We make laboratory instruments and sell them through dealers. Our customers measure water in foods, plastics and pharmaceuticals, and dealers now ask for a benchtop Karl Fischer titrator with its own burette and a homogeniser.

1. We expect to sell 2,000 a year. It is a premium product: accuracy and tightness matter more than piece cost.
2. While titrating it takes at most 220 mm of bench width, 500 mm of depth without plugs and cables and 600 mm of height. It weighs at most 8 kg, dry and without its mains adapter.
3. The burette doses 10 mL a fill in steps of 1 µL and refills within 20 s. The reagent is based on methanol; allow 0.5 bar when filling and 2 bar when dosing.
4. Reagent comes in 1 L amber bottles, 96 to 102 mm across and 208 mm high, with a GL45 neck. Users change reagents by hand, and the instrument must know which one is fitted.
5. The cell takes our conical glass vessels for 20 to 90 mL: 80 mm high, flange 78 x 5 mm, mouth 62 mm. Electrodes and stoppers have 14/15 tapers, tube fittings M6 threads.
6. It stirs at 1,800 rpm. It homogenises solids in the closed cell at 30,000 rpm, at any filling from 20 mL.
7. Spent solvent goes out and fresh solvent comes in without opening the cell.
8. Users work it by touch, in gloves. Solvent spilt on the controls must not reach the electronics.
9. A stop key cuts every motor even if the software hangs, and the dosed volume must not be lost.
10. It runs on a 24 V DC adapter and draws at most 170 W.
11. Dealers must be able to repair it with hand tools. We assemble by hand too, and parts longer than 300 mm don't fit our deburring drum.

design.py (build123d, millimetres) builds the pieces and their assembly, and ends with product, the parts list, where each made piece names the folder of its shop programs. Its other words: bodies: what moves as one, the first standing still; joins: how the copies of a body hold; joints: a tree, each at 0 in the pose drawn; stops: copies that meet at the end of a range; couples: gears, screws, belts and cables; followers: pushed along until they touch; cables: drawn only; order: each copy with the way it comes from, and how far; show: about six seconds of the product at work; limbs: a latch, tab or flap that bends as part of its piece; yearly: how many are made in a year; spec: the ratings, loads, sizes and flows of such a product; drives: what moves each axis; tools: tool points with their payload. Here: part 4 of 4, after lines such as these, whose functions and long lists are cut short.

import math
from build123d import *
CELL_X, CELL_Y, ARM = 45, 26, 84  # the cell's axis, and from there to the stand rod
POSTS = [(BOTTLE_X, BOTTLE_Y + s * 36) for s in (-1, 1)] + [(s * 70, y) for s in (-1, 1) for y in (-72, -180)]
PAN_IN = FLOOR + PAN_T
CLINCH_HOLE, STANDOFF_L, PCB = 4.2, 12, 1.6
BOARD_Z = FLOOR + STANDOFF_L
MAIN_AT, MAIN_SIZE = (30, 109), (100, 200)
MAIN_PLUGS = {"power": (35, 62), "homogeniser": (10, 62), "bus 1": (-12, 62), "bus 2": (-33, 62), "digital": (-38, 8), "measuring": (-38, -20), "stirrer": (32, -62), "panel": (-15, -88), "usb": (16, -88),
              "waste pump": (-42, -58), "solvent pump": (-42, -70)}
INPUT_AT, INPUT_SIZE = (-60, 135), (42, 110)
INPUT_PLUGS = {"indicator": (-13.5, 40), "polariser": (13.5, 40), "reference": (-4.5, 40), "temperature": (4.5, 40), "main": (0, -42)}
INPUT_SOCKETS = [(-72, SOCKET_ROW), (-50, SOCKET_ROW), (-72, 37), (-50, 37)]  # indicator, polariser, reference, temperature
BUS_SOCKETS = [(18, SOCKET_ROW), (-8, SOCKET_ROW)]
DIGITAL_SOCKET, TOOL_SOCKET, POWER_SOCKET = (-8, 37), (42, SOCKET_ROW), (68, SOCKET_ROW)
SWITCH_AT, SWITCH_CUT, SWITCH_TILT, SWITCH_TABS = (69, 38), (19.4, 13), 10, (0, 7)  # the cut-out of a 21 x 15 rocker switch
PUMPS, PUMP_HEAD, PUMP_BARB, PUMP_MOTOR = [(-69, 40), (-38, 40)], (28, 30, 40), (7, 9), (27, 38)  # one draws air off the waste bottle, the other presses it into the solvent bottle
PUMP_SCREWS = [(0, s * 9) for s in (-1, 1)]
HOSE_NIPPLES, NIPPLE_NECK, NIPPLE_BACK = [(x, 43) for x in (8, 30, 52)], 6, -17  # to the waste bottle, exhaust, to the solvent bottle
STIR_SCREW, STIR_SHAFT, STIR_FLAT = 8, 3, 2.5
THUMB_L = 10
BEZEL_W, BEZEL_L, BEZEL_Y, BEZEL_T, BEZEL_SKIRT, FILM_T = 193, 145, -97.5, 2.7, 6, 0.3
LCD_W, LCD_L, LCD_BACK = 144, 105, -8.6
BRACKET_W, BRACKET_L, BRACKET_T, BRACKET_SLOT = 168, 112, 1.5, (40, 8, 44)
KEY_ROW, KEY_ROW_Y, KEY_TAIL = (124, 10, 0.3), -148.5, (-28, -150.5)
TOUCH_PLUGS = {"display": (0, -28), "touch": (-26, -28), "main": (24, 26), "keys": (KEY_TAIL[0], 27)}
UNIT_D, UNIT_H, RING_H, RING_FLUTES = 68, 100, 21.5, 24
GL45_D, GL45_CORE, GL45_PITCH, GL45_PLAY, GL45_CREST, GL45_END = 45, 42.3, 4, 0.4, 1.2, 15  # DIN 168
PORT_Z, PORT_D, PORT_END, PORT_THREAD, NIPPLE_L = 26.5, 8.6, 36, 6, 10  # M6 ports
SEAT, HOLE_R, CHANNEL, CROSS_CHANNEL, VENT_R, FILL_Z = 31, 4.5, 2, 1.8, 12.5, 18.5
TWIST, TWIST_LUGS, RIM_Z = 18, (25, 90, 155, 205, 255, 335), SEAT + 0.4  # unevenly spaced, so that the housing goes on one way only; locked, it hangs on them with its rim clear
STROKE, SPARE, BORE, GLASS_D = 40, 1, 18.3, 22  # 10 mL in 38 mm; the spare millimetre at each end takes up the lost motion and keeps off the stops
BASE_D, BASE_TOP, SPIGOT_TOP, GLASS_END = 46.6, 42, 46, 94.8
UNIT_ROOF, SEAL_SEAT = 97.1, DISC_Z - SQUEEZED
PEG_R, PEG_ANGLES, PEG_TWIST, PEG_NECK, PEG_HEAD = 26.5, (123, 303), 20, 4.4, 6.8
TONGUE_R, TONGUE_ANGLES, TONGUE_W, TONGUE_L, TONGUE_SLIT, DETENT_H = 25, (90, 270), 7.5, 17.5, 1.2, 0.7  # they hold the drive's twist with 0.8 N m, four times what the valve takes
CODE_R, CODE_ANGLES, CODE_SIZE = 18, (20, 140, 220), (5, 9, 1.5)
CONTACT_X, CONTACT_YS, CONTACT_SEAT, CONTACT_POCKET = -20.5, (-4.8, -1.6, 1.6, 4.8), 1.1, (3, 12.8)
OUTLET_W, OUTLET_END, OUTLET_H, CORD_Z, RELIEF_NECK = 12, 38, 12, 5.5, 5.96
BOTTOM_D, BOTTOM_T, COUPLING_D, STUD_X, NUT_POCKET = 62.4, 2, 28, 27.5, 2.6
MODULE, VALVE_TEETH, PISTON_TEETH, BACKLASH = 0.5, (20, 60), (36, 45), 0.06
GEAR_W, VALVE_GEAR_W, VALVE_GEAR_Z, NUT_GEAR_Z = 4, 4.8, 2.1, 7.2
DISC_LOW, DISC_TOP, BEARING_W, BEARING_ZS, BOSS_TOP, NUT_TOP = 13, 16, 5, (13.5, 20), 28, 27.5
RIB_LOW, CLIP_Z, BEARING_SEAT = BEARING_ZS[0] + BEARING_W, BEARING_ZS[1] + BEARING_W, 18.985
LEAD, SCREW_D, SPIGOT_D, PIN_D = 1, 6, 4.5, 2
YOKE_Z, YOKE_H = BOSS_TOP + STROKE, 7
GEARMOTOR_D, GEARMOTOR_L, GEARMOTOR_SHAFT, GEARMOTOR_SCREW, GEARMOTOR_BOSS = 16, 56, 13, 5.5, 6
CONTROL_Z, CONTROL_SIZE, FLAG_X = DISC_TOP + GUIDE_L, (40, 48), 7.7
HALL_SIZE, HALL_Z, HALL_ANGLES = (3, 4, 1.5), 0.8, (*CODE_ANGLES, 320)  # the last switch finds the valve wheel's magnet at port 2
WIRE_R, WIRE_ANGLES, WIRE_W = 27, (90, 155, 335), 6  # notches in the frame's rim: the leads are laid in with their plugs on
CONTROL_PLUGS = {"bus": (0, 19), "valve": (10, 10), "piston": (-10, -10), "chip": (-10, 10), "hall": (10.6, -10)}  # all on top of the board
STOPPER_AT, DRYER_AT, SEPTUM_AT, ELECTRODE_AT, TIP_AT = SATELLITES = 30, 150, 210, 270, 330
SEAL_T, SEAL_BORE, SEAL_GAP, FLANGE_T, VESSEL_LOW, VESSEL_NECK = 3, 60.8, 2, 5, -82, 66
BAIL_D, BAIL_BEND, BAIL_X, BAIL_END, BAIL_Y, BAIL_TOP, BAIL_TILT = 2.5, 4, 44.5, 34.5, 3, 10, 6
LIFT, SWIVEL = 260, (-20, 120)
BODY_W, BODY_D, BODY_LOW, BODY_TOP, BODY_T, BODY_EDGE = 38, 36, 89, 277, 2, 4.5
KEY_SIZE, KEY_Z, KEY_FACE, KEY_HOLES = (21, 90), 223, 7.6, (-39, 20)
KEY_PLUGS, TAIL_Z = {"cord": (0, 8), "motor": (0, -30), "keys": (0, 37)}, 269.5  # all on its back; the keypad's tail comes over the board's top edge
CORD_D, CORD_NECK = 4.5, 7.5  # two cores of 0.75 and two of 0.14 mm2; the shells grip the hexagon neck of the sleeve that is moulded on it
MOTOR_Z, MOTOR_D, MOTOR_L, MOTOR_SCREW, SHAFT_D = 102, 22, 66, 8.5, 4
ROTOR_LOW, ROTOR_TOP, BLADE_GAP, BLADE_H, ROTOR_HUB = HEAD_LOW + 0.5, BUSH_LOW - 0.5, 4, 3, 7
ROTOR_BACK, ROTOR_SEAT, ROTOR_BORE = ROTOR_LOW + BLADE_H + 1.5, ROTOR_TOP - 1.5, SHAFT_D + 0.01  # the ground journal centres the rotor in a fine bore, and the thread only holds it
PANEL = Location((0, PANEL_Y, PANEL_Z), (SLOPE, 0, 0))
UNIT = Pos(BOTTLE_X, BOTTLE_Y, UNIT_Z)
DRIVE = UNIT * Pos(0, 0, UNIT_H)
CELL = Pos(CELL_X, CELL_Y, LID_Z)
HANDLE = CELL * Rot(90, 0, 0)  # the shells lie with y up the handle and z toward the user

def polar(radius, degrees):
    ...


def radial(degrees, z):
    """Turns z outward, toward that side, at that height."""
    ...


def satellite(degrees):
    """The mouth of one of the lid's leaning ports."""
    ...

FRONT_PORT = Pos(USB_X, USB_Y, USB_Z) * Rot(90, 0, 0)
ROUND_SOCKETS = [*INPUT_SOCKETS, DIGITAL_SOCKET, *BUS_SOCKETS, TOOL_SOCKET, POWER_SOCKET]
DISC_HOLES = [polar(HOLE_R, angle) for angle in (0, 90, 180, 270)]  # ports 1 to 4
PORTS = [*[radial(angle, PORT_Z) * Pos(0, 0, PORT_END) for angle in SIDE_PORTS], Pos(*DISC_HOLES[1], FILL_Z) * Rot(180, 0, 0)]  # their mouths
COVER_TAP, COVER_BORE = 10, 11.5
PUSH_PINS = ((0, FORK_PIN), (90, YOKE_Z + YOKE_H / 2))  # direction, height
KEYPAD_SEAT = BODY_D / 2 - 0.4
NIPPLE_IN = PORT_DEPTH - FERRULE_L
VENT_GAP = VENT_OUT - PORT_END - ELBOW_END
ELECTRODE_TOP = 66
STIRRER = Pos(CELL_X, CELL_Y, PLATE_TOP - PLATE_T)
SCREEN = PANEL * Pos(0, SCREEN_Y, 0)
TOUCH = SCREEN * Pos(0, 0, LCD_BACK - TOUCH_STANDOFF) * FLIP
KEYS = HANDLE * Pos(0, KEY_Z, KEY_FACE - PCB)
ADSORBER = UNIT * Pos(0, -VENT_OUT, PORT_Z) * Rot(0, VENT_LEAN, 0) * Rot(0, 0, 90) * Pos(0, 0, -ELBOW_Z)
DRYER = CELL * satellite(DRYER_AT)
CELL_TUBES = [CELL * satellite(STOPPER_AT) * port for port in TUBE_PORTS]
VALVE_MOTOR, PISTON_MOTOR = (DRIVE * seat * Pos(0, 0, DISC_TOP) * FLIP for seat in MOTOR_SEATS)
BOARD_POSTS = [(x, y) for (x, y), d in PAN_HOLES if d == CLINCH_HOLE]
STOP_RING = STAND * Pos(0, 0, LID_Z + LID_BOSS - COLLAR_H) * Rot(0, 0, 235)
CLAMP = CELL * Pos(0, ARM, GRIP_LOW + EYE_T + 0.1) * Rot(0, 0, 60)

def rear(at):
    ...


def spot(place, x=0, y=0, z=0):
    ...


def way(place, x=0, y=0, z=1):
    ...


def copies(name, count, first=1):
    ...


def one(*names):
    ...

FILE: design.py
def thread(male, d, pitch, start, end, at=(0, 0)):
    return {"male": male, "d": d, "pitch": pitch, "from": [*at, start], "to": [*at, end]}


def made(name, material, finish, **more):
    return {name: {"folder": name.lower().replace(" ", "_"), "material": material, "finish": finish, **more}}


def bought(name, what, material=None, finish=None, grams=None, **more):
    return {name: {"bought": what, **{k: v for k, v in (("material", material), ("finish", finish), ("grams", grams)) if v}, **more}}


def put(names, source=(0, 0, 1), travel=30, **more):
    return {"put": [names] if isinstance(names, str) else names, "from": list(source), "travel": travel, **more}


def first(*names):
    return {"put": list(names)}


def cable(d, finish, *stretches):
    """Each stretch is a body, a place and points in that place; the cable runs on smoothly through them."""
    bodies, points = zip(*[(body, Vector(spot(place, *p))) for body, place, *run in stretches for p in run])
    legs = [(b - a).normalized() for a, b in zip(points, points[1:])]
    headings = [(before + after).normalized() for before, after in zip([legs[0], *legs], [*legs, legs[-1]])]
    return {"d": d, "finish": finish, "through": [[body, [round(v, 2) for v in p], [round(v, 3) for v in h]] for body, p, h in zip(bodies, points, headings)]}


def pair(d, *stretches):
    """Two leads side by side: supply and return, each with its signal cores. A list holds one stretch for each."""
    def own(stretch, k):
        return stretch[k] if isinstance(stretch, list) else (stretch[0], Pos((k - 0.5) * 1.1 * d, 0, 0) * stretch[1], *stretch[2:])
    return [cable(d, finish, *[own(stretch, k) for stretch in stretches]) for k, finish in enumerate(("red plastic", "black plastic"))]


def plugged(body, board, at, side=1, lead=10):
    """The last stretch of a cable, into a connector on top of a board or under it."""
    face = PCB if side > 0 else 0
    return body, board, (*at, face + side * lead), (*at, face)


def first_pins(body, board, at, pitch, poles=4, side=1, lead=10, turn=0):
    """The last stretches of a pair, into pins 1 and 2 of a connector."""
    return [plugged(body, board * Pos(*at) * Rot(0, 0, turn), (side * pitch * (pin - (poles + 1) / 2), 0), side, lead) for pin in (1, 2)]


def backward(stretches):
    return [(*stretch[:2], *stretch[:1:-1]) for stretch in stretches]


def coil(top, low, radius, turns):
    """Four points a turn of a coiled cord."""
    axis = Vector(low) - Vector(top)
    return "base", Plane(top, z_dir=axis).location, *[(*polar(radius, 90 * k), axis.length * k / (4 * turns)) for k in range(4 * turns + 1)]


WHITE, TEAL, STEEL, MILKY, BLACK = "#e9eae6 plastic", "#0f8f8c plastic", "stainless steel", "#f2f2ee plastic", "black plastic"
WORLD, UP, DOWN, BACK, FORE = Location(), (0, 0, 1), (0, 0, -1), (0, 1, 0), (0, -1, 0)
BEHIND = way(PANEL, z=-1)
M6_NIPPLE = [thread(True, 6, 1, 0, -NIPPLE_IN)]
NECK = [thread(True, 12, 1, 0, -12)]
DISPLAY = "TFT display 5.7 inch, 640 x 480, LED backlight, with resistive touch glass"
STIRRER_MOTOR = "DC motor 28 mm, 24 V 3 W, 3000 rpm, 0.008 N m, with Hall tachometer"
VALVE_GEARMOTOR = "planetary gear motor 16 mm, 24 V, 138:1, 48 rpm, 0.16 N m, 0.23 at peak, with encoder"
PISTON_GEARMOTOR = "planetary gear motor 16 mm, 24 V, 35:1, 175 rpm, 0.1 N m, 0.15 at peak, with encoder of 16 pulses"
FAST_MOTOR = "brushless motor 22 mm, 24 V 60 W, 30000 rpm, 0.019 N m, with built-in speed controller that limits it to 5 A"
ELECTRODE = "double platinum wire electrode, shaft 12, taper 14/15, with plug head"
ROCKER_SWITCH = "snap-in rocker switch, bezel 21 x 15, single pole, 10 A, with 4.8 tabs"
NEEDLE_BEARING = "needle thrust bearing AXK 2542 with two races AS 2542, 25 x 42 x 4, greased"
GEARMOTOR_THREADS = [thread(False, 2, 0.4, 0, -4, (s * GEARMOTOR_SCREW, 0)) for s in (-1, 1)]

PIECES = {
    **made("Housing", "PBT-GF30", WHITE),
    **made("Pan", "stainless steel 304", "#dfe3df paint"),
    **made("Main board", "FR4", "green plastic"),
    **made("Measuring board", "FR4", "green plastic"),
    **made("Shield", "steel DC01", "tin"),
    **made("Port flap", "TPE", TEAL),
    **made("Stirrer plate", "stainless steel 304", STEEL),
    **made("Magnet carrier", "ABS", BLACK),
    **made("Bottle holder", "PP", WHITE),
    **made("Bottle clip", "acetal (POM)", TEAL, flexible=True),
    **made("Bottle spring", "stainless spring steel 301", STEEL, flexible=True),
    **made("Stand rod", "stainless steel 303", STEEL, threads=[thread(True, 6, 1, -9, -2)]),
    **made("Stop ring", "stainless steel 303", STEEL),
    **made("Panel frame", "PC-ABS", TEAL),
    **made("Bezel", "ABS", "#b4b9ba paint"),
    **made("Front film", "PET", "#eceef0 plastic", flexible=True),  # the keys are pressed through it
    **made("Screen gasket", "foam", "dark grey foam"),
    **made("Display bracket", "galvanised steel DX51D", "zinc steel"),
    **made("Panel board", "FR4", "green plastic"),
    **made("Fixing ring", "PP", "#12807f plastic"),  # PVDF
    **made("Distributor", "PP", "#d5e2e2 plastic"),  # ETFE
    **made("Cylinder base", "PTFE", BLACK),
    **made("Piston", "PTFE", "#2c3a3a plastic"),
    **made("Piston stopper", "stainless steel 316", STEEL),
    **made("Centring tube", "copolyester", "clear"),
    **made("Unit housing", "copolyester", "clear #19c8b4 plastic"),
    **made("Spring clip", "copolyester", "clear #19c8b4 plastic", flexible=True),
    **made("Chip board", "FR4", "green plastic"),
    **made("Adsorber head", "PP", MILKY),
    **made("Adsorber tube", "PP", "clear"),
    **made("Adsorber cap", "PP", MILKY),
    **made("Drive cover", "PBT-GF30", "#dfe2e6 plastic", threads=[thread(False, 2.5, 0.45, DISC_TOP, DISC_TOP + COVER_TAP, (s * STUD_X, 0)) for s in (-1, 1)]),
    **made("Bottom plate", "PBT-GF30", "#d9dadb plastic"),
    **made("Locking peg", "acetal (POM)", "#e8e0cf plastic"),
    **made("Drive frame", "aluminium 6061-T6", "aluminium"),
    **made("Valve wheel", "acetal (POM)", MILKY),
    **made("Valve pinion", "PA6-GF30", "#e8e0cf plastic"),
    **made("Piston pinion", "acetal (POM)", MILKY),
    **made("Spindle nut", "brass C360", "brass", threads=[thread(False, SCREW_D, LEAD, NUT_GEAR_Z, NUT_TOP)]),  # packed with PTFE grease: 150 N take 0.09 N m at the motor
    **made("Push rod", "stainless steel 303", STEEL, threads=[thread(True, SCREW_D, LEAD, NUT_GEAR_Z, YOKE_Z)]),
    **made("Fork", "acetal (POM)", "#cdb27a plastic"),
    **made("Yoke", "acetal (POM)", BLACK),
    **made("Guide rod", "stainless steel 303", STEEL),
    **made("Drive board", "FR4", "green plastic"),
    **made("Cell lid", "PP", "#c9d0cd plastic"),
    **made("Cell seal", "foam", "black foam"),  # closed-cell EPDM, squeezed by a third with 45 N
    **made("Vessel ring", "PP", "#bcc6c1 plastic"),
    **made("Bail", "stainless steel 304", STEEL, flexible=True),
    **made("Cell stopper", "PTFE", MILKY),
    **made("Tip adapter", "PTFE", MILKY),
    **made("Dryer foot", "PP", MILKY),
    **made("Tool gland", "PTFE", MILKY),
    **made("Spacer sleeve", "PVC", BLACK),
    **made("Homogeniser holder", "PP", TEAL),
    **made("Clamp bush", "aluminium 6061-T6", "black paint"),
    **made("Front shell", "ABS", "#e2e4de plastic"),
    **made("Rear shell", "ABS", "#e2e4de plastic"),
    **made("Keypad board", "FR4", "green plastic"),
    **made("Nose", "aluminium 6061-T6", "aluminium"),
    **made("Coupling", "stainless steel 303", STEEL),
    **made("Rotor shaft", "stainless steel 316", STEEL, threads=[thread(True, 3, 0.5, ROTOR_LOW + BLADE_H, ROTOR_SEAT - 1)]),
    **made("Rotor", "stainless steel 316", STEEL, threads=[thread(False, 3, 0.5, ROTOR_LOW + BLADE_H, ROTOR_SEAT)]),
    **made("Stator tube", "stainless steel 316", STEEL),
    **made("Stator head", "stainless steel 316", STEEL),
    **made("Tool bush", "PTFE", MILKY),

    **bought("Foot", "FOOT 20x5"),
    **{name: {"bought": what} for what, names in {
        "TAPPING 3.5x13": ("Pan screw", "Plate screw"), "TAPPING 2.9x9.5": ("Holder screw", "Frame screw", "Bracket screw"),
        "TAPPING 2.2x9.5": ("Shell screw",), "TAPPING 2.2x6.5": ("Keypad board screw",), "TAPPING 2.9x13": ("Peg screw",), "ISO7045 M3x6": ("Board screw", "Panel board screw", "Pump screw"),
        "ISO7045 M2.5x5": ("Stirrer screw",), "ISO7045 M2.5x6": ("Guide screw", "Drive board screw"), "ISO7045 M2x6": ("Motor screw",),
        "ISO4762 M2x16": ("Nose screw",), "ISO4026 M3x3": ("Coupling screw",), "ISO4026 M4x6": ("Tool screw",), "ISO4032 M2.5": ("Cover nut",),
        "ROD M2.5x25": ("Cover stud",), "ISO2338 2x8": ("Cross pin",), "STANDOFF M3x8": ("Bracket standoff",), "ISO7089 M6": ("Rod washer",),
        "ISO4032 M4": ("Lid nut",), "MAGNET 10x5": ("Stirrer magnet",), "MAGNET 6x3": ("Index magnet",), "BEARING 6800": ("Nut bearing inner", "Nut bearing outer"),
        "BEARING 684": ("Tool bearing inner", "Tool bearing outer")}.items() for name in names},
    **bought("Rod nut", "CLINCH M6", "stainless steel 420", STEEL),  # the hardened type that clinches into stainless sheet
    **bought("Pan standoff", "STANDOFF M3x12", "stainless steel 420", STEEL),  # the hardened type that clinches into stainless sheet
    **bought("Disc seal", "ORING 2x1.5", "rubber EPDM"),
    **bought("Cylinder seal", "ORING 15.5x1.5", "rubber EPDM"),
    **bought("Piston ring", "ORING 13.5x1.5", "rubber EPDM"),
    **bought("Bottle seal", "GL45 sealing ring 44 x 30 x 1.5, silicone faced with PTFE", "silicone", MILKY, 1.5),
    **bought("Spill seal", "closed-cell EPDM foam tape 6 x 1, self-adhesive", "foam", "dark grey foam", 0.2),
    **bought("Septum", "septum stopper for a 14/15 taper, silicone faced with PTFE", "silicone", MILKY, 2),
    **bought("Shaft seal", "rotary shaft seal 5 x 9 x 2, PTFE lip in a stainless case", "PTFE", BLACK, 0.2),
    **bought("Snap ring", "round wire snap ring DIN 7993 A4, on a shaft 4, wire 0.8", "stainless spring steel 301", STEEL, 0.05, flexible=True),
    **bought("Drive pin", "coiled spring pin ISO 8750 1.5 x 6, for a drilled hole", "stainless spring steel 301", STEEL, 0.06),
    **bought("Thrust needles", NEEDLE_BEARING, "steel", "steel", 18),
    **bought("Thrust race", NEEDLE_BEARING, "steel", "steel", 7),
    **bought("Gland seal", "ORING 14x1.5", "rubber EPDM"),
    **bought("Tool seal", "ORING 12x1.5", "rubber EPDM"),
    **bought("Thrust ring", "shim ring DIN 988 28 x 40 x 0.5", "steel", "steel", 2.5),
    **bought("Wave washer", "wave spring washer for bearing 6004, 41.6 x 35 x 0.5, 75 N", "spring steel", "bright steel", 1.56, flexible=True),
    **bought("Shaft circlip", "shaft circlip DIN 471 10 x 1, groove 9.6 x 1.1", "spring steel", "blackened steel", 0.4),
    **bought("Bearing shim", "inner ring spacer for miniature bearings, 10 x 12.8 x 0.2", "steel", "steel", 0.08),
    **bought("Thumb screw", "knurled thumb screw M4 x 10, low, head 16 x 3.5", "stainless steel 303", STEEL, 6.1, threads=[thread(True, 4, 0.7, 0, -THUMB_L)]),
    **bought("Electrode socket", "isolated coaxial electrode socket, its shell and PTFE-held pin in a plastic body M12 x 1", "PBT-GF30", BLACK, 6, threads=NECK),
    **bought("Digital socket", "mini-DIN socket, 4 poles, panel, M12 x 1, 30 V 1 A a pole", "brass", "nickel", 8, threads=NECK),
    **bought("Bus socket", "mini-DIN socket, 8 poles, panel, M12 x 1, 30 V 2 A a pole", "brass", "nickel", 8, threads=NECK),
    **bought("Homogeniser socket", "M12 push-pull socket, T-coded, 4 poles, panel, 63 V 12 A", "brass", "nickel", 10, threads=NECK),
    **bought("Power socket", "high-current DC barrel socket, panel 5.5 x 2.5, M12 x 1, 24 V 11 A", "PA6-GF30", BLACK, 3, threads=NECK),
    **bought("Socket nut", "panel nut M12 x 1, 14 across flats", "brass", "nickel", 1.5, threads=[thread(False, 12, 1, 0, 3)]),
    **bought("Power switch", ROCKER_SWITCH, "PA6", BLACK, 3),
    **bought("Power rocker", ROCKER_SWITCH, "PA6", BLACK, 1),
    **bought("Air pump", "diaphragm air pump for solvent vapour, 24 V 0.15 A, 3 L/min, 0.3 bar of pressure or vacuum", "PBT-GF30", BLACK, 110, threads=[thread(False, 3, 0.5, 0, 6, at) for at in PUMP_SCREWS]),
    **bought("Hose nipple", "bulkhead hose nipple M6 x 0.75, barbs for a 4 mm hose at both ends", "brass", "nickel", 3, threads=[thread(True, NIPPLE_NECK, 0.75, 0, -7)]),
    **bought("Nipple nut", "panel nut M6 x 0.75, 8 across flats", "brass", "nickel", 0.5, threads=[thread(False, NIPPLE_NECK, 0.75, 0, 2)]),
    **bought("Aspiration tube", "FEP tube 3 x 2, cut to 130", "PTFE", MILKY, 1.1),
    **bought("Solvent tube", "FEP tube 3 x 2, cut to 54", "PTFE", MILKY, 0.5),
    **bought("Tube nut", "flangeless M6 nut and ferrule that a 3 mm tube passes through, for flat-bottom ports, 10 under the head", "PTFE", MILKY, 1, threads=M6_NIPPLE),
    **bought("Tube cap", "push-on silicone cap for a 3 mm tube", "silicone", MILKY, 0.1),
    **bought("Bus plug", "mini-DIN plug, 8 poles, keyed, moulded on its cable", "PVC", "grey plastic", 8),
    **bought("Homogeniser plug", "M12 push-pull plug, T-coded, 4 poles, 63 V 12 A, moulded on its cable", "PVC", BLACK, 10),
    **bought("Electrode plug", "shielded electrode plug, moulded on its cable", "PVC", "grey plastic", 8),
    **bought("USB socket", "USB A socket, snap-in panel mount, with lead", "PA6", BLACK, 5),
    **bought("Key strip", "membrane keypad, seven keys in a row, self-adhesive, with tail", "PET", MILKY, 0.6),
    **bought("Touch glass", DISPLAY, "glass", "#e4f0f8 plastic", 45),
    **bought("Display", DISPLAY, "steel", "zinc steel", 190),
    **bought("Stirrer motor", STIRRER_MOTOR, "steel", "zinc steel", 78, threads=[thread(False, 2.5, 0.45, 0, -4, (s * STIR_SCREW, 0)) for s in (-1, 1)]),
    **bought("Stirrer shaft", STIRRER_MOTOR, "steel", "steel", 1),
    **bought("Stir bar", "magnetic stirring bar 24 x 6, PTFE coated", "PTFE", MILKY, 2.2),
    **bought("Bottle", "amber glass bottle 1 L, GL45", "glass", "#3a1606 plastic", 550),
    **bought("Distributor disc", "lapped alumina valve disc 16 x 3, four holes", "ceramic", "#f0ead8 plastic", 2.2),
    **bought("Valve disc", "lapped silicon carbide valve disc 19 x 3.8, one hole, one flat", "ceramic", "dark grey plastic", 3.3),
    **bought("Cylinder", "precision-bore borosilicate cylinder 22 x 18.3, bore to 0.01, 10 mL", "glass", "clear", 15),
    **bought("Coding magnet", "block magnet 9 x 5 x 1.5, hard ferrite Y30, magnetised through its thickness", "ceramic ferrite magnet", "dark grey plastic", 0.33),  # weak enough to work only the switch above it
    **bought("Filling tube", "FEP filling tube 3 x 2 with flangeless M6 nut and ferrule for flat-bottom ports, 10 under the head", "PTFE", MILKY, 3, threads=M6_NIPPLE),
    **bought("Dosing nipple", "flangeless M6 nut and ferrule for FEP tube 3 x 2 and flat-bottom ports, 10 under the head", "PTFE", MILKY, 1, threads=M6_NIPPLE),
    **bought("Port plug", "M6 plug for flat-bottom ports, PVDF, 10 under the head with its sealing nose", "PTFE", MILKY, 0.7, threads=M6_NIPPLE),
    **bought("Vent nipple", "M6 double nipple, ends 6 and 10 long, PVDF", "PTFE", MILKY, 0.6, threads=[*M6_NIPPLE, thread(True, 6, 1, VENT_GAP, VENT_GAP + NIPPLE_L)]),
    **bought("Molecular sieve", "molecular sieve beads 0.3 nm in a gauze cartridge", "ceramic", "#c9a084 plastic", 5),
    **bought("Status lamp", "panel light pipe 2.4 x 3, rimless, green", "PC", "#7fd08a plastic", 0.02),
    **bought("Lamp block", "right-angle board indicator, two green 3 mm LEDs one above the other, pitch 5.08", "PA6", BLACK, 0.5),
    **bought("Hall switch", "unipolar Hall switch, flat 4 x 3 x 1.5, 5 V, on at 3.5 mT, off at 2.5, with lead", "PC", BLACK, 0.12),  # marked face up: it answers a north pole below
    **bought("Spring contact", "spring contact pin 2 x 8 with collar, 0.8 of travel, gold plated", "brass", "gold", 0.15),
    **bought("Strain relief", "strain relief moulded on the bus cable, 4 mm", "PVC", "#dcd9d2 plastic", 1.2),
    **bought("Light barrier", "slotted light barrier, gap 3, 5 V", "PC", BLACK, 0.3),
    **bought("Valve motor", VALVE_GEARMOTOR, "steel", "steel", 62, threads=GEARMOTOR_THREADS),
    **bought("Valve motor shaft", VALVE_GEARMOTOR, "steel", "steel", 1),
    **bought("Piston motor", PISTON_GEARMOTOR, "steel", "steel", 60, threads=GEARMOTOR_THREADS),
    **bought("Piston motor shaft", PISTON_GEARMOTOR, "steel", "steel", 1),
    **bought("Vessel", "conical titration vessel 20 to 90 mL, flange 78", "glass", "clear", 80),
    **bought("Burette tip", "FEP burette tip with anti-diffusion valve and M6 nipple", "PTFE", MILKY, 2, threads=[thread(True, 6, 1, 10 - NIPPLE_L, 10)]),
    **bought("Electrode", ELECTRODE, "glass", "clear", 14),
    **bought("Electrode head", ELECTRODE, "PC", TEAL, 10),
    **bought("Keypad", "membrane keypad, three keys, self-adhesive, with tail", "PET", "#48535c plastic", 2),
    **bought("Speed readout", "LED display, three digits, 19 x 12", "PC", "#6e2433 plastic", 3),
    **bought("Cord sleeve", "strain relief with flange and hexagon neck, moulded on the coiled PUR cord 2 x 0.75 + 2 x 0.14 mm2, 4.5 mm", "PVC", MILKY, 0.7),
    **bought("Homogeniser motor", FAST_MOTOR, "steel", "black paint", 150, threads=[thread(False, 2, 0.4, 0, -4, (s * MOTOR_SCREW, 0)) for s in (-1, 1)]),
    **bought("Homogeniser motor shaft", FAST_MOTOR, "steel", "steel", 2),
}

HOMOGENISER = [*one("Front shell", "Rear shell", "Keypad", "Keypad board", "Speed readout", "Cord sleeve", "Homogeniser motor", "Nose", "Tool bearing outer", "Shaft seal", "Stator tube", "Stator head", "Tool bush", "Tool screw",
                    "Tool gland", "Gland seal", "Tool seal"),
               *copies("Shell screw", 4), *copies("Keypad board screw", 2), *copies("Nose screw", 2)]
BODIES = {
    "base": one("Housing"),
    "power switch": one("Power rocker"),
    "valve": one("Valve wheel", "Index magnet", "Centring tube", "Cylinder", "Cylinder base", "Cylinder seal", "Valve disc", "Thrust ring", "Wave washer", "Thrust needles"),
    "valve motor": one("Valve motor shaft", "Valve pinion"),
    "piston": [*one("Push rod", "Fork", "Yoke", "Piston", "Piston ring", "Piston stopper"), *copies("Cross pin", 2)],  # piston and stopper also turn with the cylinder, in the fork
    "spindle nut": [*one("Spindle nut", "Bearing shim", "Shaft circlip"), *copies("Nut bearing inner", 2)],
    "piston motor": one("Piston motor shaft", "Piston pinion"),
    "stirrer": [*one("Stirrer shaft", "Magnet carrier"), *copies("Stirrer magnet", 2)],
    "cell": [*one("Cell lid", "Lid nut", "Cell seal", "Cell stopper", "Septum", "Tip adapter", "Burette tip", "Electrode", "Electrode head", "Dryer foot", "Spacer sleeve", "Homogeniser holder", "Clamp bush"),
             *one("Aspiration tube", "Solvent tube"), *copies("Tube cap", 2), *copies("Tube nut", 2), *copies("Thumb screw", 2, 2), "Adsorber tube-2", "Molecular sieve-2", "Adsorber cap-2", *HOMOGENISER],
    "bail": one("Bail"),
    "vessel": one("Vessel", "Vessel ring"),
    "stir bar": one("Stir bar"),
    "homogeniser": [*one("Homogeniser motor shaft", "Coupling", "Rotor shaft", "Snap ring", "Drive pin", "Rotor", "Tool bearing inner"), *copies("Coupling screw", 2)],
}


def joined(how, holder, *others):
    return [[other if other[-1].isdigit() else f"{other}-1", holder if holder[-1].isdigit() else f"{holder}-1", how] for other in others]


JOINS = [
    *joined("glue", "Pan", *copies("Foot", 4)), *joined("press", "Pan", *copies("Pan standoff", len(BOARD_POSTS))), *joined("solder", "Measuring board", "Shield"),
    # The plugs and the port flap are only pushed in, hold by friction and pull out by hand
    *joined("press", "Bus socket", "Bus plug"), *joined("press", "Homogeniser socket", "Homogeniser plug"), *joined("press", "Electrode socket-2", "Electrode plug"), *joined("press", "USB socket", "Port flap"),
    *joined("snap", "Housing", "USB socket", "Port flap"), *joined("snap", "Pan", "Power switch"), *joined("press", "Stirrer plate", "Rod nut"),  # this nut and all standoffs are self-clinching
    *joined("glue", "Magnet carrier", "Stirrer shaft", *copies("Stirrer magnet", 2)),  # one magnet north up, the other south
    *joined("snap", "Bottle holder", *copies("Bottle clip", 2)),
    *joined("glue", "Bezel", "Key strip", "Front film", "Screen gasket"), *joined("glue", "Panel frame", "Spill seal"), *joined("press", "Display bracket", *copies("Bracket standoff", 4)),
    *joined("rests", "Bottle holder", "Bottle"), *joined("rests", "Vessel ring", "Vessel"), *joined("snap", "Distributor", "Fixing ring"), *joined("snap", "Unit housing", "Spring clip"),
    *joined("press", "Cylinder base", "Valve disc"), *joined("press", "Cylinder seal", "Cylinder base", "Cylinder"), *joined("snap", "Piston", "Piston stopper"), *joined("snap", "Piston stopper", "Fork"),
    *joined("glue", "Unit housing", "Chip board", *copies("Coding magnet", 3)),  # the magnets north up
    *joined("snap", "Adsorber tube-1", "Adsorber head", "Adsorber cap-1"), *joined("snap", "Adsorber tube-2", "Dryer foot", "Adsorber cap-2"),
    *joined("glue", "Drive cover", *copies("Status lamp", 2)), *joined("glue", "Bottom plate", *copies("Spring contact", 4), *copies("Hall switch", 4)),  # the contacts' tips stand pushed in
    *joined("press", "Valve wheel", "Index magnet"),  # NdFeB, south up; the spindle nut's gear shuts it in
    *joined("press", "Valve motor shaft", "Valve pinion"), *joined("press", "Piston motor shaft", "Piston pinion"),
    *joined("press", "Drive frame", *copies("Nut bearing outer", 2)),
    *joined("press", "Spindle nut", *copies("Nut bearing inner", 2)), *joined("snap", "Spindle nut", "Shaft circlip"),
    *joined("press", "Fork", "Cross pin-1"), *joined("press", "Yoke", "Cross pin-2"), *joined("solder", "Drive board", "Light barrier", "Lamp block"),
    *joined("press", "Cell lid", "Tip adapter", "Electrode", "Dryer foot", "Cell stopper", "Septum"),  # tapers of 1:10 that a hand pushes home
    *joined("press", "Cell lid", "Cell seal"),
    *joined("press", "Tube nut-1", "Aspiration tube"), *joined("press", "Tube nut-2", "Solvent tube"), *joined("press", "Aspiration tube", "Tube cap-1"), *joined("press", "Solvent tube", "Tube cap-2"),
    *joined("glue", "Electrode", "Electrode head"),
    *joined("press", "Tool seal", "Tool gland", "Stator tube"), *joined("press", "Gland seal", "Tool gland", "Cell lid"),  # O-rings squeezed 20 %; the tool slides out by hand
    *joined("glue", "Front shell", "Keypad"), *joined("solder", "Keypad board", "Speed readout"),
    *joined("press", "Stator tube", "Tool bearing outer", "Shaft seal"), *joined("press", "Rotor shaft", "Tool bearing inner", "Drive pin"), *joined("snap", "Rotor shaft", "Snap ring"),
    *joined("weld", "Stator head", "Stator tube"), *joined("press", "Stator head", "Tool bush"),
    # The stand rod, the cover studs and the screws of the motors, guide rods and coupling go in with thread lock; the rotor tightens as it runs
]


def hinge(name, on, place, **more):
    return {"name": name, "type": "hinge", "on": on, "moves": name, "at": spot(place), "axis": list(UP), **more}


JOINTS = [
    {"name": "piston", "type": "slide", "on": "base", "moves": "piston", "at": spot(DRIVE), "axis": list(UP), "range": [-STROKE, 0]},
    hinge("spindle nut", "base", DRIVE * Pos(0, 0, RIB_LOW)), hinge("piston motor", "base", PISTON_MOTOR),
    hinge("valve", "base", DRIVE), hinge("valve motor", "base", VALVE_MOTOR),
    hinge("stirrer", "base", STIRRER),
    {"name": "power switch", "type": "hinge", "on": "base", "moves": "power switch", "at": spot(rear(SWITCH_AT), z=1), "axis": way(rear(SWITCH_AT), 0, 1, 0), "range": [-2 * SWITCH_TILT, 0]},
    # Cell and homogeniser holder each have a thumb screw: both are loosened, and the two go up together
    {"name": "lift", "type": "turn-slide", "on": "base", "moves": "cell", "at": spot(CELL, 0, ARM), "axis": list(UP), "range": {"slide": [0, LIFT], "turn": list(SWIVEL)}, "comes_out": True, "holds_by": ["Thumb screw-2", "Stand rod-1"]},
    {"name": "bail", "type": "hinge", "on": "cell", "moves": "bail", "at": spot(CELL, 0, BAIL_Y, BAIL_TOP), "axis": [-1, 0, 0], "range": [0, 78], "after": {"lift.slide": 100}, "holds_by": ["Bail-1", "Vessel ring-1"]},
    {"name": "vessel", "type": "slide", "on": "cell", "moves": "vessel", "at": spot(CELL), "axis": list(UP), "range": [-70, 0.4], "comes_out": True},
    hinge("stir bar", "vessel", CELL * Pos(0, 0, VESSEL_LOW + 5), slack=True),  # it lies loose in the vessel and follows the stirrer's magnets
    hinge("homogeniser", "cell", CELL * Pos(0, 0, MOTOR_Z)),
]

PIN_WAYS = [way(radial(*at)) for at in PUSH_PINS]
ORDER = [
    {"group": "panel", "steps": [
        first("Bezel-1"), put("Key strip-1", way(PANEL)), put("Front film-1", way(PANEL)), put("Screen gasket-1", BEHIND), put("Panel frame-1", BEHIND), put(one("Touch glass", "Display"), BEHIND),
        {"group": "bracket", "steps": [first("Display bracket-1"), put(copies("Bracket standoff", 4), way(PANEL))]}, put("@bracket", BEHIND),
        put(copies("Bracket screw", 4), BEHIND), put("Panel board-1", BEHIND), put(copies("Panel board screw", 4), BEHIND), put("Spill seal-1", BACK)]},
    {"group": "stirrer", "steps": [
        first("Stirrer plate-1"), put("Rod nut-1", DOWN), put("Rod washer-1"), put(one("Stirrer motor", "Stirrer shaft"), DOWN), put(copies("Stirrer screw", 2)), put("Magnet carrier-1"), put(copies("Stirrer magnet", 2))]},
    {"group": "top", "steps": [
        first("Housing-1"), put("@stirrer", DOWN, 130), put(copies("Plate screw", 4), DOWN, 110), put("Bottle holder-1"), put(copies("Holder screw", 3), DOWN, 120),
        put("@panel", way(PANEL), 60), put(copies("Frame screw", 4), BEHIND, 40), put("USB socket-1", FORE)]},
    first("Pan-1"), put(copies("Pan standoff", len(BOARD_POSTS)), DOWN),
    put([*copies("Electrode socket", 4), *copies("Bus socket", 2), *one("Digital socket", "Homogeniser socket", "Power socket")], BACK), put(copies("Socket nut", len(ROUND_SOCKETS)), FORE),
    {"group": "measuring", "steps": [first("Measuring board-1"), put("Shield-1")]},
    {"put": ["@measuring"], "path": [[0, 0, 1], [0, 0, 100]]}, {"put": ["Main board-1"], "path": [[0, 0, 5], [0, -30, 0], [0, 0, 100]]}, put(copies("Board screw", len(BOARD_POSTS)), travel=90),
    put(one("Power switch", "Power rocker"), BACK), put(copies("Hose nipple", 3), BACK), put(copies("Nipple nut", 3), FORE, 15), put(copies("Air pump", 2), travel=100), put(copies("Pump screw", 4), DOWN),
    # The leads of stirrer, panel and front socket are plugged in with the top held 150 above the pan; their loops then lie on its floor.
    put("@top", travel=110), put(copies("Pan screw", len(POSTS)), DOWN), put(copies("Foot", 4), DOWN), put("Port flap-1", FORE), put(copies("Bottle spring", 2)), put(copies("Bottle clip", 2)),
    put("Stand rod-1"), put("Stop ring-1", travel=290), put("Thumb screw-1", way(STOP_RING, 1, 0, 0)),

    {"group": "cylinder", "steps": [
        first("Cylinder base-1"), put("Valve disc-1", DOWN), put("Cylinder seal-1"), put("Cylinder-1"),
        {"group": "core", "steps": [first("Piston stopper-1"), put("Piston ring-1", DOWN)]},
        {"group": "plunger", "steps": [first("Piston-1"), put("@core")]}, put("@plunger"), put("Centring tube-1", travel=70),
        put("Thrust ring-1"), put("Wave washer-1"), put(one("Thrust needles", "Thrust race"))]},
    {"group": "shroud", "steps": [first("Unit housing-1"), put("Spring clip-1", DOWN), put(["Chip board-1", *copies("Coding magnet", 3)])]},
    {"group": "adsorber", "steps": [
        first("Adsorber head-1"), put("Adsorber tube-1", way(ADSORBER, z=-1)), put("Molecular sieve-1", way(ADSORBER, z=-1), 70), put("Adsorber cap-1", way(ADSORBER, z=-1))]},
    {"group": "foot", "steps": [
        first("Distributor-1"), put("Fixing ring-1", DOWN), put("Bottle seal-1", DOWN), put(copies("Disc seal", 4)), put("Distributor disc-1"),
        put("Filling tube-1", DOWN), put("Dosing nipple-1", (1, 0, 0)), put("Port plug-1", (-1, 0, 0)), put("Vent nipple-1", FORE)]},
    {"group": "bottom", "steps": [
        first("Bottom plate-1"), put(copies("Spring contact", 4), DOWN), put(copies("Hall switch", 4)),
        {"group": "wheel", "steps": [first("Valve wheel-1"), put("Index magnet-1")]}, put("@wheel")]},
    {"group": "hood", "steps": [first("Drive cover-1"), put(copies("Status lamp", 2), FORE), put(copies("Cover stud", 2), DOWN)]},
    {"group": "drive", "steps": [
        first("Drive frame-1"), put(["Nut bearing inner-1", "Nut bearing outer-1"], DOWN), put(copies("Guide rod", 2)), put(copies("Guide screw", 2), DOWN),
        # A tube through the empty upper seat backs the lower inner ring as the nut is pressed in; the upper bearing is then pressed on both rings at once, with nut and frame on the anvil.
        put("Spindle nut-1", DOWN), put(["Nut bearing inner-2", "Nut bearing outer-2"], travel=70), put("Bearing shim-1", travel=60), put("Shaft circlip-1", travel=60),
        put(one("Valve motor", "Valve motor shaft")), put(one("Piston motor", "Piston motor shaft")), put(copies("Motor screw", 4), DOWN), put(copies("Locking peg", 2), DOWN), put(copies("Peg screw", 2)),
        put(one("Valve pinion", "Piston pinion"), DOWN),
        {"group": "rod", "steps": [first("Push rod-1"), put("Fork-1", DOWN), put("Cross pin-1", PIN_WAYS[0])]}, put("@rod", DOWN, 80),
        put("Yoke-1"), put("Cross pin-2", PIN_WAYS[1]),
        {"group": "controller", "steps": [first("Drive board-1"), put(one("Light barrier", "Lamp block"), DOWN)]}, put("@controller"), put(copies("Drive board screw", 2)),
        # All leads are laid in the frame's notches and plugged in from above before the hood goes on.
        put("@bottom", DOWN), put("Strain relief-1"), put("@hood", travel=120), put(copies("Cover nut", 2), DOWN)]},

    {"group": "burette", "steps": [
        first("@shroud"), put("@drive", turn={"at": spot(UNIT), "axis": list(UP), "angle": PEG_TWIST}), put("@cylinder", DOWN, 80),
        put("@foot", DOWN, turn={"at": spot(UNIT), "axis": list(UP), "angle": -TWIST}), put("@adsorber", FORE)]},
    put("Bottle-1", travel=40), {"put": ["@burette"], "path": [[0, 0, 14], [0, 0, 200]], "lead": GL45_PITCH, "at": spot(UNIT)},

    {"group": "cell", "steps": [
        first("Cell lid-1"), put("Lid nut-1"), put("Cell seal-1", DOWN),
        {"group": "glass", "steps": [first("Vessel-1"), put("Stir bar-1", travel=90), put("Vessel ring-1", DOWN, 90)]}, put("@glass", DOWN), put("Bail-1", FORE, 60),
        {"group": "bung", "steps": [
            first("Cell stopper-1"), put("Aspiration tube-1", way(CELL_TUBES[0], z=-1), 45), put("Solvent tube-1", way(CELL_TUBES[1], z=-1), 45),
            put("Tube nut-1", way(CELL_TUBES[0])), put("Tube nut-2", way(CELL_TUBES[1])), put("Tube cap-1", way(CELL_TUBES[0])), put("Tube cap-2", way(CELL_TUBES[1]))]},
        put("@bung", way(satellite(STOPPER_AT)), 105)]},
    put("@cell", travel=340), put("Thumb screw-2", BACK), put("Spacer sleeve-1", travel=240),
    {"group": "holder", "steps": [first("Homogeniser holder-1"), put("Clamp bush-1", BACK)]}, put("@holder", travel=170), put("Thumb screw-3", way(CLAMP, 1, 0, 0)),
    {"group": "stator", "steps": [first("Stator head-1"), put("Stator tube-1")]},
    {"group": "gland", "steps": [first("Tool gland-1"), put("Tool seal-1", DOWN), put("Gland seal-1", DOWN)]},
    {"group": "spindle", "steps": [first("Rotor shaft-1"), put("Shaft seal-1"), put(one("Tool bearing inner", "Tool bearing outer")), put("Snap ring-1"), put("Drive pin-1", (1, 0, 0))]},
    {"group": "tool", "steps": [first("@stator"), put("Tool bush-1", DOWN), put("@gland", travel=70), put("@spindle", travel=145), put("Rotor-1", DOWN)]},
    {"group": "face", "steps": [
        first("Front shell-1"), put("Keypad-1", FORE), {"group": "keys", "steps": [first("Keypad board-1"), put("Speed readout-1", FORE)]}, put("@keys", BACK),
        put(copies("Keypad board screw", 2), BACK)]},  # the tail is then folded over the board and plugged into its open back
    {"group": "homogeniser", "steps": [
        first(*one("Homogeniser motor", "Homogeniser motor shaft")), put("Coupling-1", DOWN), put("Coupling screw-1", (1, 0, 0)), put("Coupling screw-2", (-1, 0, 0)),
        put("Nose-1", DOWN), put(copies("Nose screw", 2), DOWN, 50), put("@face", FORE), put("Cord sleeve-1", BACK), put("Rear shell-1", BACK), put(copies("Shell screw", 4), BACK),
        put("@tool", DOWN), put("Tool screw-1", BACK)]},
    put("@homogeniser", travel=215),
    put("Septum-1", way(satellite(SEPTUM_AT)), 20),
    put("Tip adapter-1", way(satellite(TIP_AT)), 20), put("Burette tip-1", way(satellite(TIP_AT)), 100), put(one("Electrode", "Electrode head"), way(satellite(ELECTRODE_AT)), 100),
    {"group": "dryer", "steps": [first("Dryer foot-1"), put("Adsorber tube-2", way(DRYER)), put("Molecular sieve-2", way(DRYER), 70), put("Adsorber cap-2", way(DRYER))]},
    put("@dryer", way(DRYER), 20), put(one("Bus plug", "Homogeniser plug", "Electrode plug"), BACK),
]

MAIN, INPUTS, CONTROL = Pos(*MAIN_AT, BOARD_Z), Pos(*INPUT_AT, BOARD_Z), DRIVE * Pos(0, 0, CONTROL_Z)
GH, PH, XH, VH, MSTB = 1.25, 2, 2.5, 3.96, 5.08  # pitches of the board connectors
WIRE, CORD, FLEX = "grey plastic", "black rubber", "#c98a2b plastic"


def behind_socket(at):
    return "base", rear(at), (0, 0, -16), (0, 0, -19)


def into_plug(at):
    return "base", rear(at), (0, 0, 44), (0, 0, 34)


def switch_tab(x):
    return "base", rear(SWITCH_AT), (x, 0, -20), (x, 0, -24)


def air_hose(pump, side, nipple, *between):
    """From a pump's inlet or outlet to a nipple in the rear wall."""
    top = PUMP_HEAD[2] + PUMP_BARB[1]
    return cable(6, MILKY, ("base", Pos(*PUMPS[pump], PAN_IN), *[(side * PUMP_BARB[0], 0, top + z) for z in (0, 5)]), ("base", WORLD, *between),
                 ("base", rear(HOSE_NIPPLES[nipple]), (0, 0, NIPPLE_BACK - 8), (0, 0, NIPPLE_BACK)))


def through_frame(notch):
    return "base", DRIVE, *[(*polar(WIRE_R, WIRE_ANGLES[notch]), z) for z in (DISC_LOW - 1, DISC_TOP + 8)]


def round_board(x, side):
    """Up past the drive board's rear or front edge, and in over it."""
    y = side * (CONTROL_SIZE[1] / 2 + 2.2)
    return "base", CONTROL, (x, y, -2), (x, y, 5), (x, y - 3 * side, 10)


def onto_board(name, poles=4):
    return first_pins("base", CONTROL, CONTROL_PLUGS[name], GH, poles, lead=5)


POWER_PINS = first_pins("base", MAIN, MAIN_PLUGS["power"], MSTB, 2, lead=20)
CABLES = [
    cable(4, "#dcd9d2 plastic", ("base", DRIVE * radial(90, CORD_Z), (0, 0, OUTLET_END), (0, 0, OUTLET_END + 22)),
          ("base", WORLD, (-26, 240, 375), (-10, 262, 260), (10, 284, 130), (17, 280, 75)), into_plug(BUS_SOCKETS[0])),
    cable(CORD_D, CORD, ("cell", CELL, (0, 0, BODY_TOP - 4), (0, 0, BODY_TOP + 7), (0, 28, BODY_TOP + 20), (0, 80, BODY_TOP - 10)),
          coil((45, 142, 432), (45, 215, 270), 6.5, 36), ("base", WORLD, (46, 245, 200), (44, 282, 115), (42, 279, 72)), into_plug(TOOL_SOCKET)),
    cable(2.5, "#dcd9d2 plastic", ("cell", CELL * satellite(ELECTRODE_AT), (0, 0, ELECTRODE_TOP), (0, 0, ELECTRODE_TOP + 10)), ("cell", CELL, (5, -37, 106), (20, -32, 110), (30, -10, 100), (32, 50, 60)),
          ("base", WORLD, (72, 140, 160), (74, 225, 118), (82, 272, 50), (72, 312, 12), (40, 338, 5), (2, 332, 12), (-30, 304, 40), (-47, 276, 56)),  # slack for the cell's whole lift
          into_plug(INPUT_SOCKETS[1])),
    cable(3, MILKY, ("base", UNIT * radial(0, PORT_Z), (0, 0, PORT_END + 9), (0, 0, PORT_END + 16)), ("base", WORLD, (55, 138, 340), (82, 95, 362)),
          ("cell", CELL, (42, 15, 140), (33, -17, 85)), ("cell", CELL * satellite(TIP_AT), (0, 0, 34), (0, 0, 19))),
    cable(1.8, "red plastic", ("base", rear(POWER_SOCKET), (1, 0, -16), (1, 0, -20), (7, 8, -29)), *backward([switch_tab(SWITCH_TABS[1])])),
    cable(1.8, "red plastic", switch_tab(SWITCH_TABS[0]), ("base", WORLD, (64, 178, 47)), POWER_PINS[0]),
    cable(1.8, BLACK, ("base", rear(POWER_SOCKET), (-1, 0, -16), (-1, 0, -22)), ("base", WORLD, (67, 174, 54)), POWER_PINS[1]),
    *[lead for (x, y), name, over in zip(PUMPS, ("waste pump", "solvent pump"), (46, 38))
      for lead in pair(1.2, ("base", Pos(x, y - PUMP_HEAD[1] / 2 - PUMP_MOTOR[1], PAN_IN + 15), (0, 0, 0), (0, -4, 0), (12, -10, over - 28)), ("base", WORLD, (-18, -8, over), (-13, 20, over)),
                       first_pins("base", MAIN, MAIN_PLUGS[name], PH, 2))],
    air_hose(0, -1, 0, (-60, 72, 80), (-8, 84, 72), (6, 140, 54)),
    air_hose(0, 1, 1, (-48, 62, 72), (10, 74, 64), (30, 140, 54)),
    air_hose(1, 1, 2, (-16, 48, 66), (16, 60, 56), (50, 110, 50)),
    *pair(1.8, behind_socket(TOOL_SOCKET), first_pins("base", MAIN, MAIN_PLUGS["homogeniser"], VH)),
    *[lead for at, name in zip(BUS_SOCKETS, ("bus 1", "bus 2")) for lead in pair(1.6, behind_socket(at), first_pins("base", MAIN, MAIN_PLUGS[name], XH, 5))],
    *pair(1.5, behind_socket(DIGITAL_SOCKET), ("base", WORLD, (-16, 176, 42), (-14, 140, 42)), first_pins("base", MAIN, MAIN_PLUGS["digital"], XH)),
    *[cable(1.8, CORD, behind_socket(at), plugged("base", INPUTS, INPUT_PLUGS[name], lead=4)) for at, name in zip(INPUT_SOCKETS, INPUT_PLUGS)],
    *pair(1.5, backward(first_pins("base", INPUTS, INPUT_PLUGS["main"], PH)), ("base", WORLD, (-34, 91, 50)), first_pins("base", MAIN, MAIN_PLUGS["measuring"], PH, turn=90)),
    *pair(1.5, [("base", STIRRER, (x, 0, -40), (x, 0, -45)) for x in (-9, 9)], ("base", WORLD, (62, 4, 36), (78, -18, 18), (78, -46, 11), (66, -57, 9), (55, -44, 11), (57, -6, 26), (60, 30, 35)),
          first_pins("base", MAIN, MAIN_PLUGS["stirrer"], PH, 5)),
    cable(3, WIRE, ("base", FRONT_PORT, (0, 0, -18), (0, 0, -30)), ("base", WORLD, (30, -160, 16), (-25, -142, 10), (-44, -110, 10), (-12, -80, 10), (36, -40, 22), (46, -5, 40)), plugged("base", MAIN, MAIN_PLUGS["usb"])),
    *pair(1.5, backward(first_pins("base", TOUCH, TOUCH_PLUGS["main"], PH, 6)), ("base", WORLD, (0, -140, 32), (-55, -128, 22), (-70, -100, 20), (-44, -62, 22), (-6, -40, 32), (14, -8, 42)), first_pins("base", MAIN, MAIN_PLUGS["panel"], PH, 6)),
    *[cable(0.3, FLEX, ("base", SCREEN, (x, BRACKET_SLOT[2], LCD_BACK), (x, BRACKET_SLOT[2], LCD_BACK - 5)), ("base", TOUCH, (at[0], -38, PCB + 2), (*at, PCB + 0.5)))
      for x, at in ((0, TOUCH_PLUGS["display"]), (-16, TOUCH_PLUGS["touch"]))],
    cable(0.3, FLEX, ("base", PANEL, (*KEY_TAIL, BEZEL_T - KEY_ROW[2]), (*KEY_TAIL, -13)), ("base", TOUCH, (KEY_TAIL[0], 40, PCB + 2), (*TOUCH_PLUGS["keys"], PCB + 0.5))),
    *pair(1.1, ("base", DRIVE, (0, OUTLET_END, CORD_Z), (0, 33, CORD_Z)), through_frame(0), round_board(0, 1), onto_board("bus", 5)),
    *pair(0.8, ("base", DRIVE, (CONTACT_X, CONTACT_YS[-1], 8), (CONTACT_X, CONTACT_YS[-1] + 0.5, 8.6)), through_frame(1), round_board(-12, 1), onto_board("chip")),
    *[lead for motor, name, side in ((VALVE_MOTOR, "valve", 1), (PISTON_MOTOR, "piston", -1))
      for lead in pair(1, ("base", Pos(-5 * side, 0) * motor, (0, 0, -GEARMOTOR_L), (0, 0, -GEARMOTOR_L - 1)), round_board(6 * side, side), onto_board(name, 6))],
    *[lead for angle, notch, round_by in zip(HALL_ANGLES, (2, 1, 1, 2), ((21, -4), (-17, 12), (-19, -2), (18, -12)))
      for lead in pair(0.5, ("base", DRIVE, (*polar(CODE_R, angle), HALL_Z + HALL_SIZE[2]), (*round_by, 5)), through_frame(notch),
                       round_board(*((-9, 1), (11, -1))[notch - 1]), onto_board("hall", 7))],
    *pair(1.6, ("cell", CELL, (0, 0, BODY_TOP - 4), (0, 1, BODY_TOP - 10), (0, 11, KEY_Z + 22)), first_pins("cell", KEYS, KEY_PLUGS["cord"], VH, side=-1, lead=6)),
    *pair(1.6, ("cell", CELL, (0, 5, MOTOR_Z + MOTOR_L), (0, 8, MOTOR_Z + MOTOR_L + 12)), first_pins("cell", KEYS, KEY_PLUGS["motor"], VH, side=-1, lead=6)),
    cable(0.3, FLEX, ("cell", HANDLE, (0, TAIL_Z, KEYPAD_SEAT), (0, TAIL_Z, 13), (0, TAIL_Z + 1, KEY_FACE - 1)), ("cell", KEYS, (0, KEY_SIZE[1] / 2, -1.5), (*KEY_PLUGS["keys"], -0.5))),
]

product = {
    "name": "Benchtop Karl Fischer titrator with bottle-top burette and homogeniser",
    "yearly": 2000,
    "pieces": PIECES,
    "bodies": BODIES,
    "joins": JOINS,
    "joints": JOINTS,
    "stops": [{"joint": "piston", "at": -STROKE, "between": ["Yoke-1", "Drive frame-1"]}, {"joint": "piston", "at": 0, "between": ["Fork-1", "Spindle nut-1"]},
              {"joint": "lift.slide", "at": 0, "between": ["Cell lid-1", "Stop ring-1"]}, {"joint": "bail", "at": 0, "between": ["Bail-1", "Cell lid-1"]}],
    "couples": [
        {"follows": "spindle nut", "drive": "piston", "ratio": -360 / LEAD, "between": ["Spindle nut-1", "Push rod-1"]},
        {"follows": "piston motor", "drive": "spindle nut", "ratio": -PISTON_TEETH[1] / PISTON_TEETH[0], "between": ["Piston pinion-1", "Spindle nut-1"]},
        {"follows": "valve motor", "drive": "valve", "ratio": -VALVE_TEETH[1] / VALVE_TEETH[0], "between": ["Valve pinion-1", "Valve wheel-1"]}],
    "followers": [{"joint": "vessel", "between": ["Vessel ring-1", "Bail-1"], "toward": -1}],  # the seal pushes the vessel into the bail's hooks; a hand takes it once they let go
    # The drive twists onto its pegs until the noses of these two tongues drop into the bottom plate's dents.
    "limbs": [{"name": f"tongue {k + 1}", "of": "Unit housing-1", "at": spot(UNIT, s * TONGUE_L / 2, s * TONGUE_R, (UNIT_ROOF + UNIT_H) / 2), "axis": [0, -s, 0], "range": [0, 2.5],
               "box": [[-TONGUE_L / 2 - 0.1, s * TONGUE_R - TONGUE_W / 2 - 0.1, UNIT_ROOF - 0.1], [TONGUE_L / 2 + 0.1, s * TONGUE_R + TONGUE_W / 2 + 0.1, UNIT_H + 1]]}
              for k, s in enumerate((1, -1))],
    "drives": [
        {"joint": "piston", "by": one("Piston motor", "Piston motor shaft"), "rated": 150, "peak": 250, "speed": 2.3},  # 10 mL in 17 s
        {"joint": "valve", "by": one("Valve motor", "Valve motor shaft"), "rated": 0.42, "peak": 0.6, "speed": 96},
        {"joint": "stirrer", "by": one("Stirrer motor", "Stirrer shaft"), "rated": 0.008, "peak": 0.02, "speed": 10800},
        {"joint": "homogeniser", "by": one("Homogeniser motor", "Homogeniser motor shaft"), "rated": 0.019, "peak": 0.03, "speed": 180000}],
    "tools": [{"on": "Vessel-1", "at": spot(CELL, 0, 0, VESSEL_LOW + 20), "payload_kg": 0.1}],
    # Rails: 24 V 9 A from the mains adapter at the power socket, through the rocker switch, fused at 8 A on the main board; all loads at their peak take 7 A.
    #   Through the stop relay: 24 V for the homogeniser (6.3 A fuse), for the motors on each bus (1.1 A, resettable), for the stirrer (0.5 A) and for the two pumps (0.5 A).
    #   Past the relay: 24 V for the logic on each bus (0.2 A, resettable), so that a drive keeps its count through a stop.
    #   5 V 3 A from the main board's converter: panel 0.7 A, 3.3 V rail 0.3 A, measuring board 0.1 A, digital electrode 0.1 A, two USB ports of 0.5 A, each with a resettable fuse.
    #   3.3 V 30 mA isolated and regulated on the measuring board; 5 V 50 mA on the drive board and on the keypad board, each from its own step-down converter.
    #   3 V from a CR2032 on the main board keep the clock; methods and results lie in a flash memory beside it.
    # Stirrer motor (0.3 A) and its tachometer: DRV8871 and a timer input on the main board, stirrer lead. Air pumps (0.15 A each): a MOSFET each on the main board, a lead each.
    # Piston and valve motors and their encoders: two DRV8870 and the controller on the drive board, one lead each; the board hangs on bus 1.
    #   The bridges limit the piston to 0.2 A (250 N) and the valve to 0.1 A (0.6 N m); the controller reads both currents and stops a blocked drive.
    # Light barrier and the status lamps' LEDs: soldered to the drive board. Hall switches: their own leads to the drive board.
    # Burette's memory chip: four spring contacts, chip lead to the drive board.
    # Homogeniser motor (3.1 A, 5 A at peak, for a minute at a time): its own speed controller, set by the keypad board, through the coiled cord (0.1 ohm out and back) and a 12 A socket of its own.
    # Electrodes: shielded leads from the isolated rear sockets to the measuring board, whose current source polarises with up to 160 uA either way.
    #   The indicator's lead ends in a PTFE-insulated SMB plug, and a guard ring surrounds its input.
    # Display, touch glass and key strip: flat cables to the panel board.
    # Stop key: it clears a latch on the main board, and so do a broken tail or lead and switching on; the latch drops the relay whatever the processor does.
    "cables": CABLES,
    "order": ORDER,
    "show": [
        {"move": {"lift.slide": 60, "lift.turn": 25}, "seconds": 0.8}, {"move": {"lift.slide": 0, "lift.turn": 0}, "seconds": 0.8},
        {"move": {"homogeniser": 1440, "stirrer": 360, "stir bar": 360, "valve": -90}, "seconds": 1, "steady": True},
        {"move": {"piston": SPARE - STROKE, "stirrer": 1080, "stir bar": 1080}, "seconds": 2, "steady": True},
        {"move": {"valve": 0, "stirrer": 1260, "stir bar": 1260}, "seconds": 0.6, "steady": True},
        {"move": {"piston": 0, "stirrer": 1620, "stir bar": 1620}, "seconds": 1.2, "steady": True}],
    "spec": {"grams": 6600,
             "volts": 24, "watts": 170,
             "flows": [{"of": "methanol", "bar": 0.5, "in": spot(UNIT, *DISC_HOLES[1], FILL_Z - 20), "out": spot(UNIT, z=SPIGOT_TOP + 2), "open": {"valve": 0}, "shut": {"valve": -90}, "bore": 1},
                       {"of": "methanol", "bar": 2, "in": spot(UNIT, z=SPIGOT_TOP + 2), "out": spot(UNIT * PORTS[0], z=5), "open": {"valve": -90}, "shut": {"valve": 0}, "bore": 1}]},
}
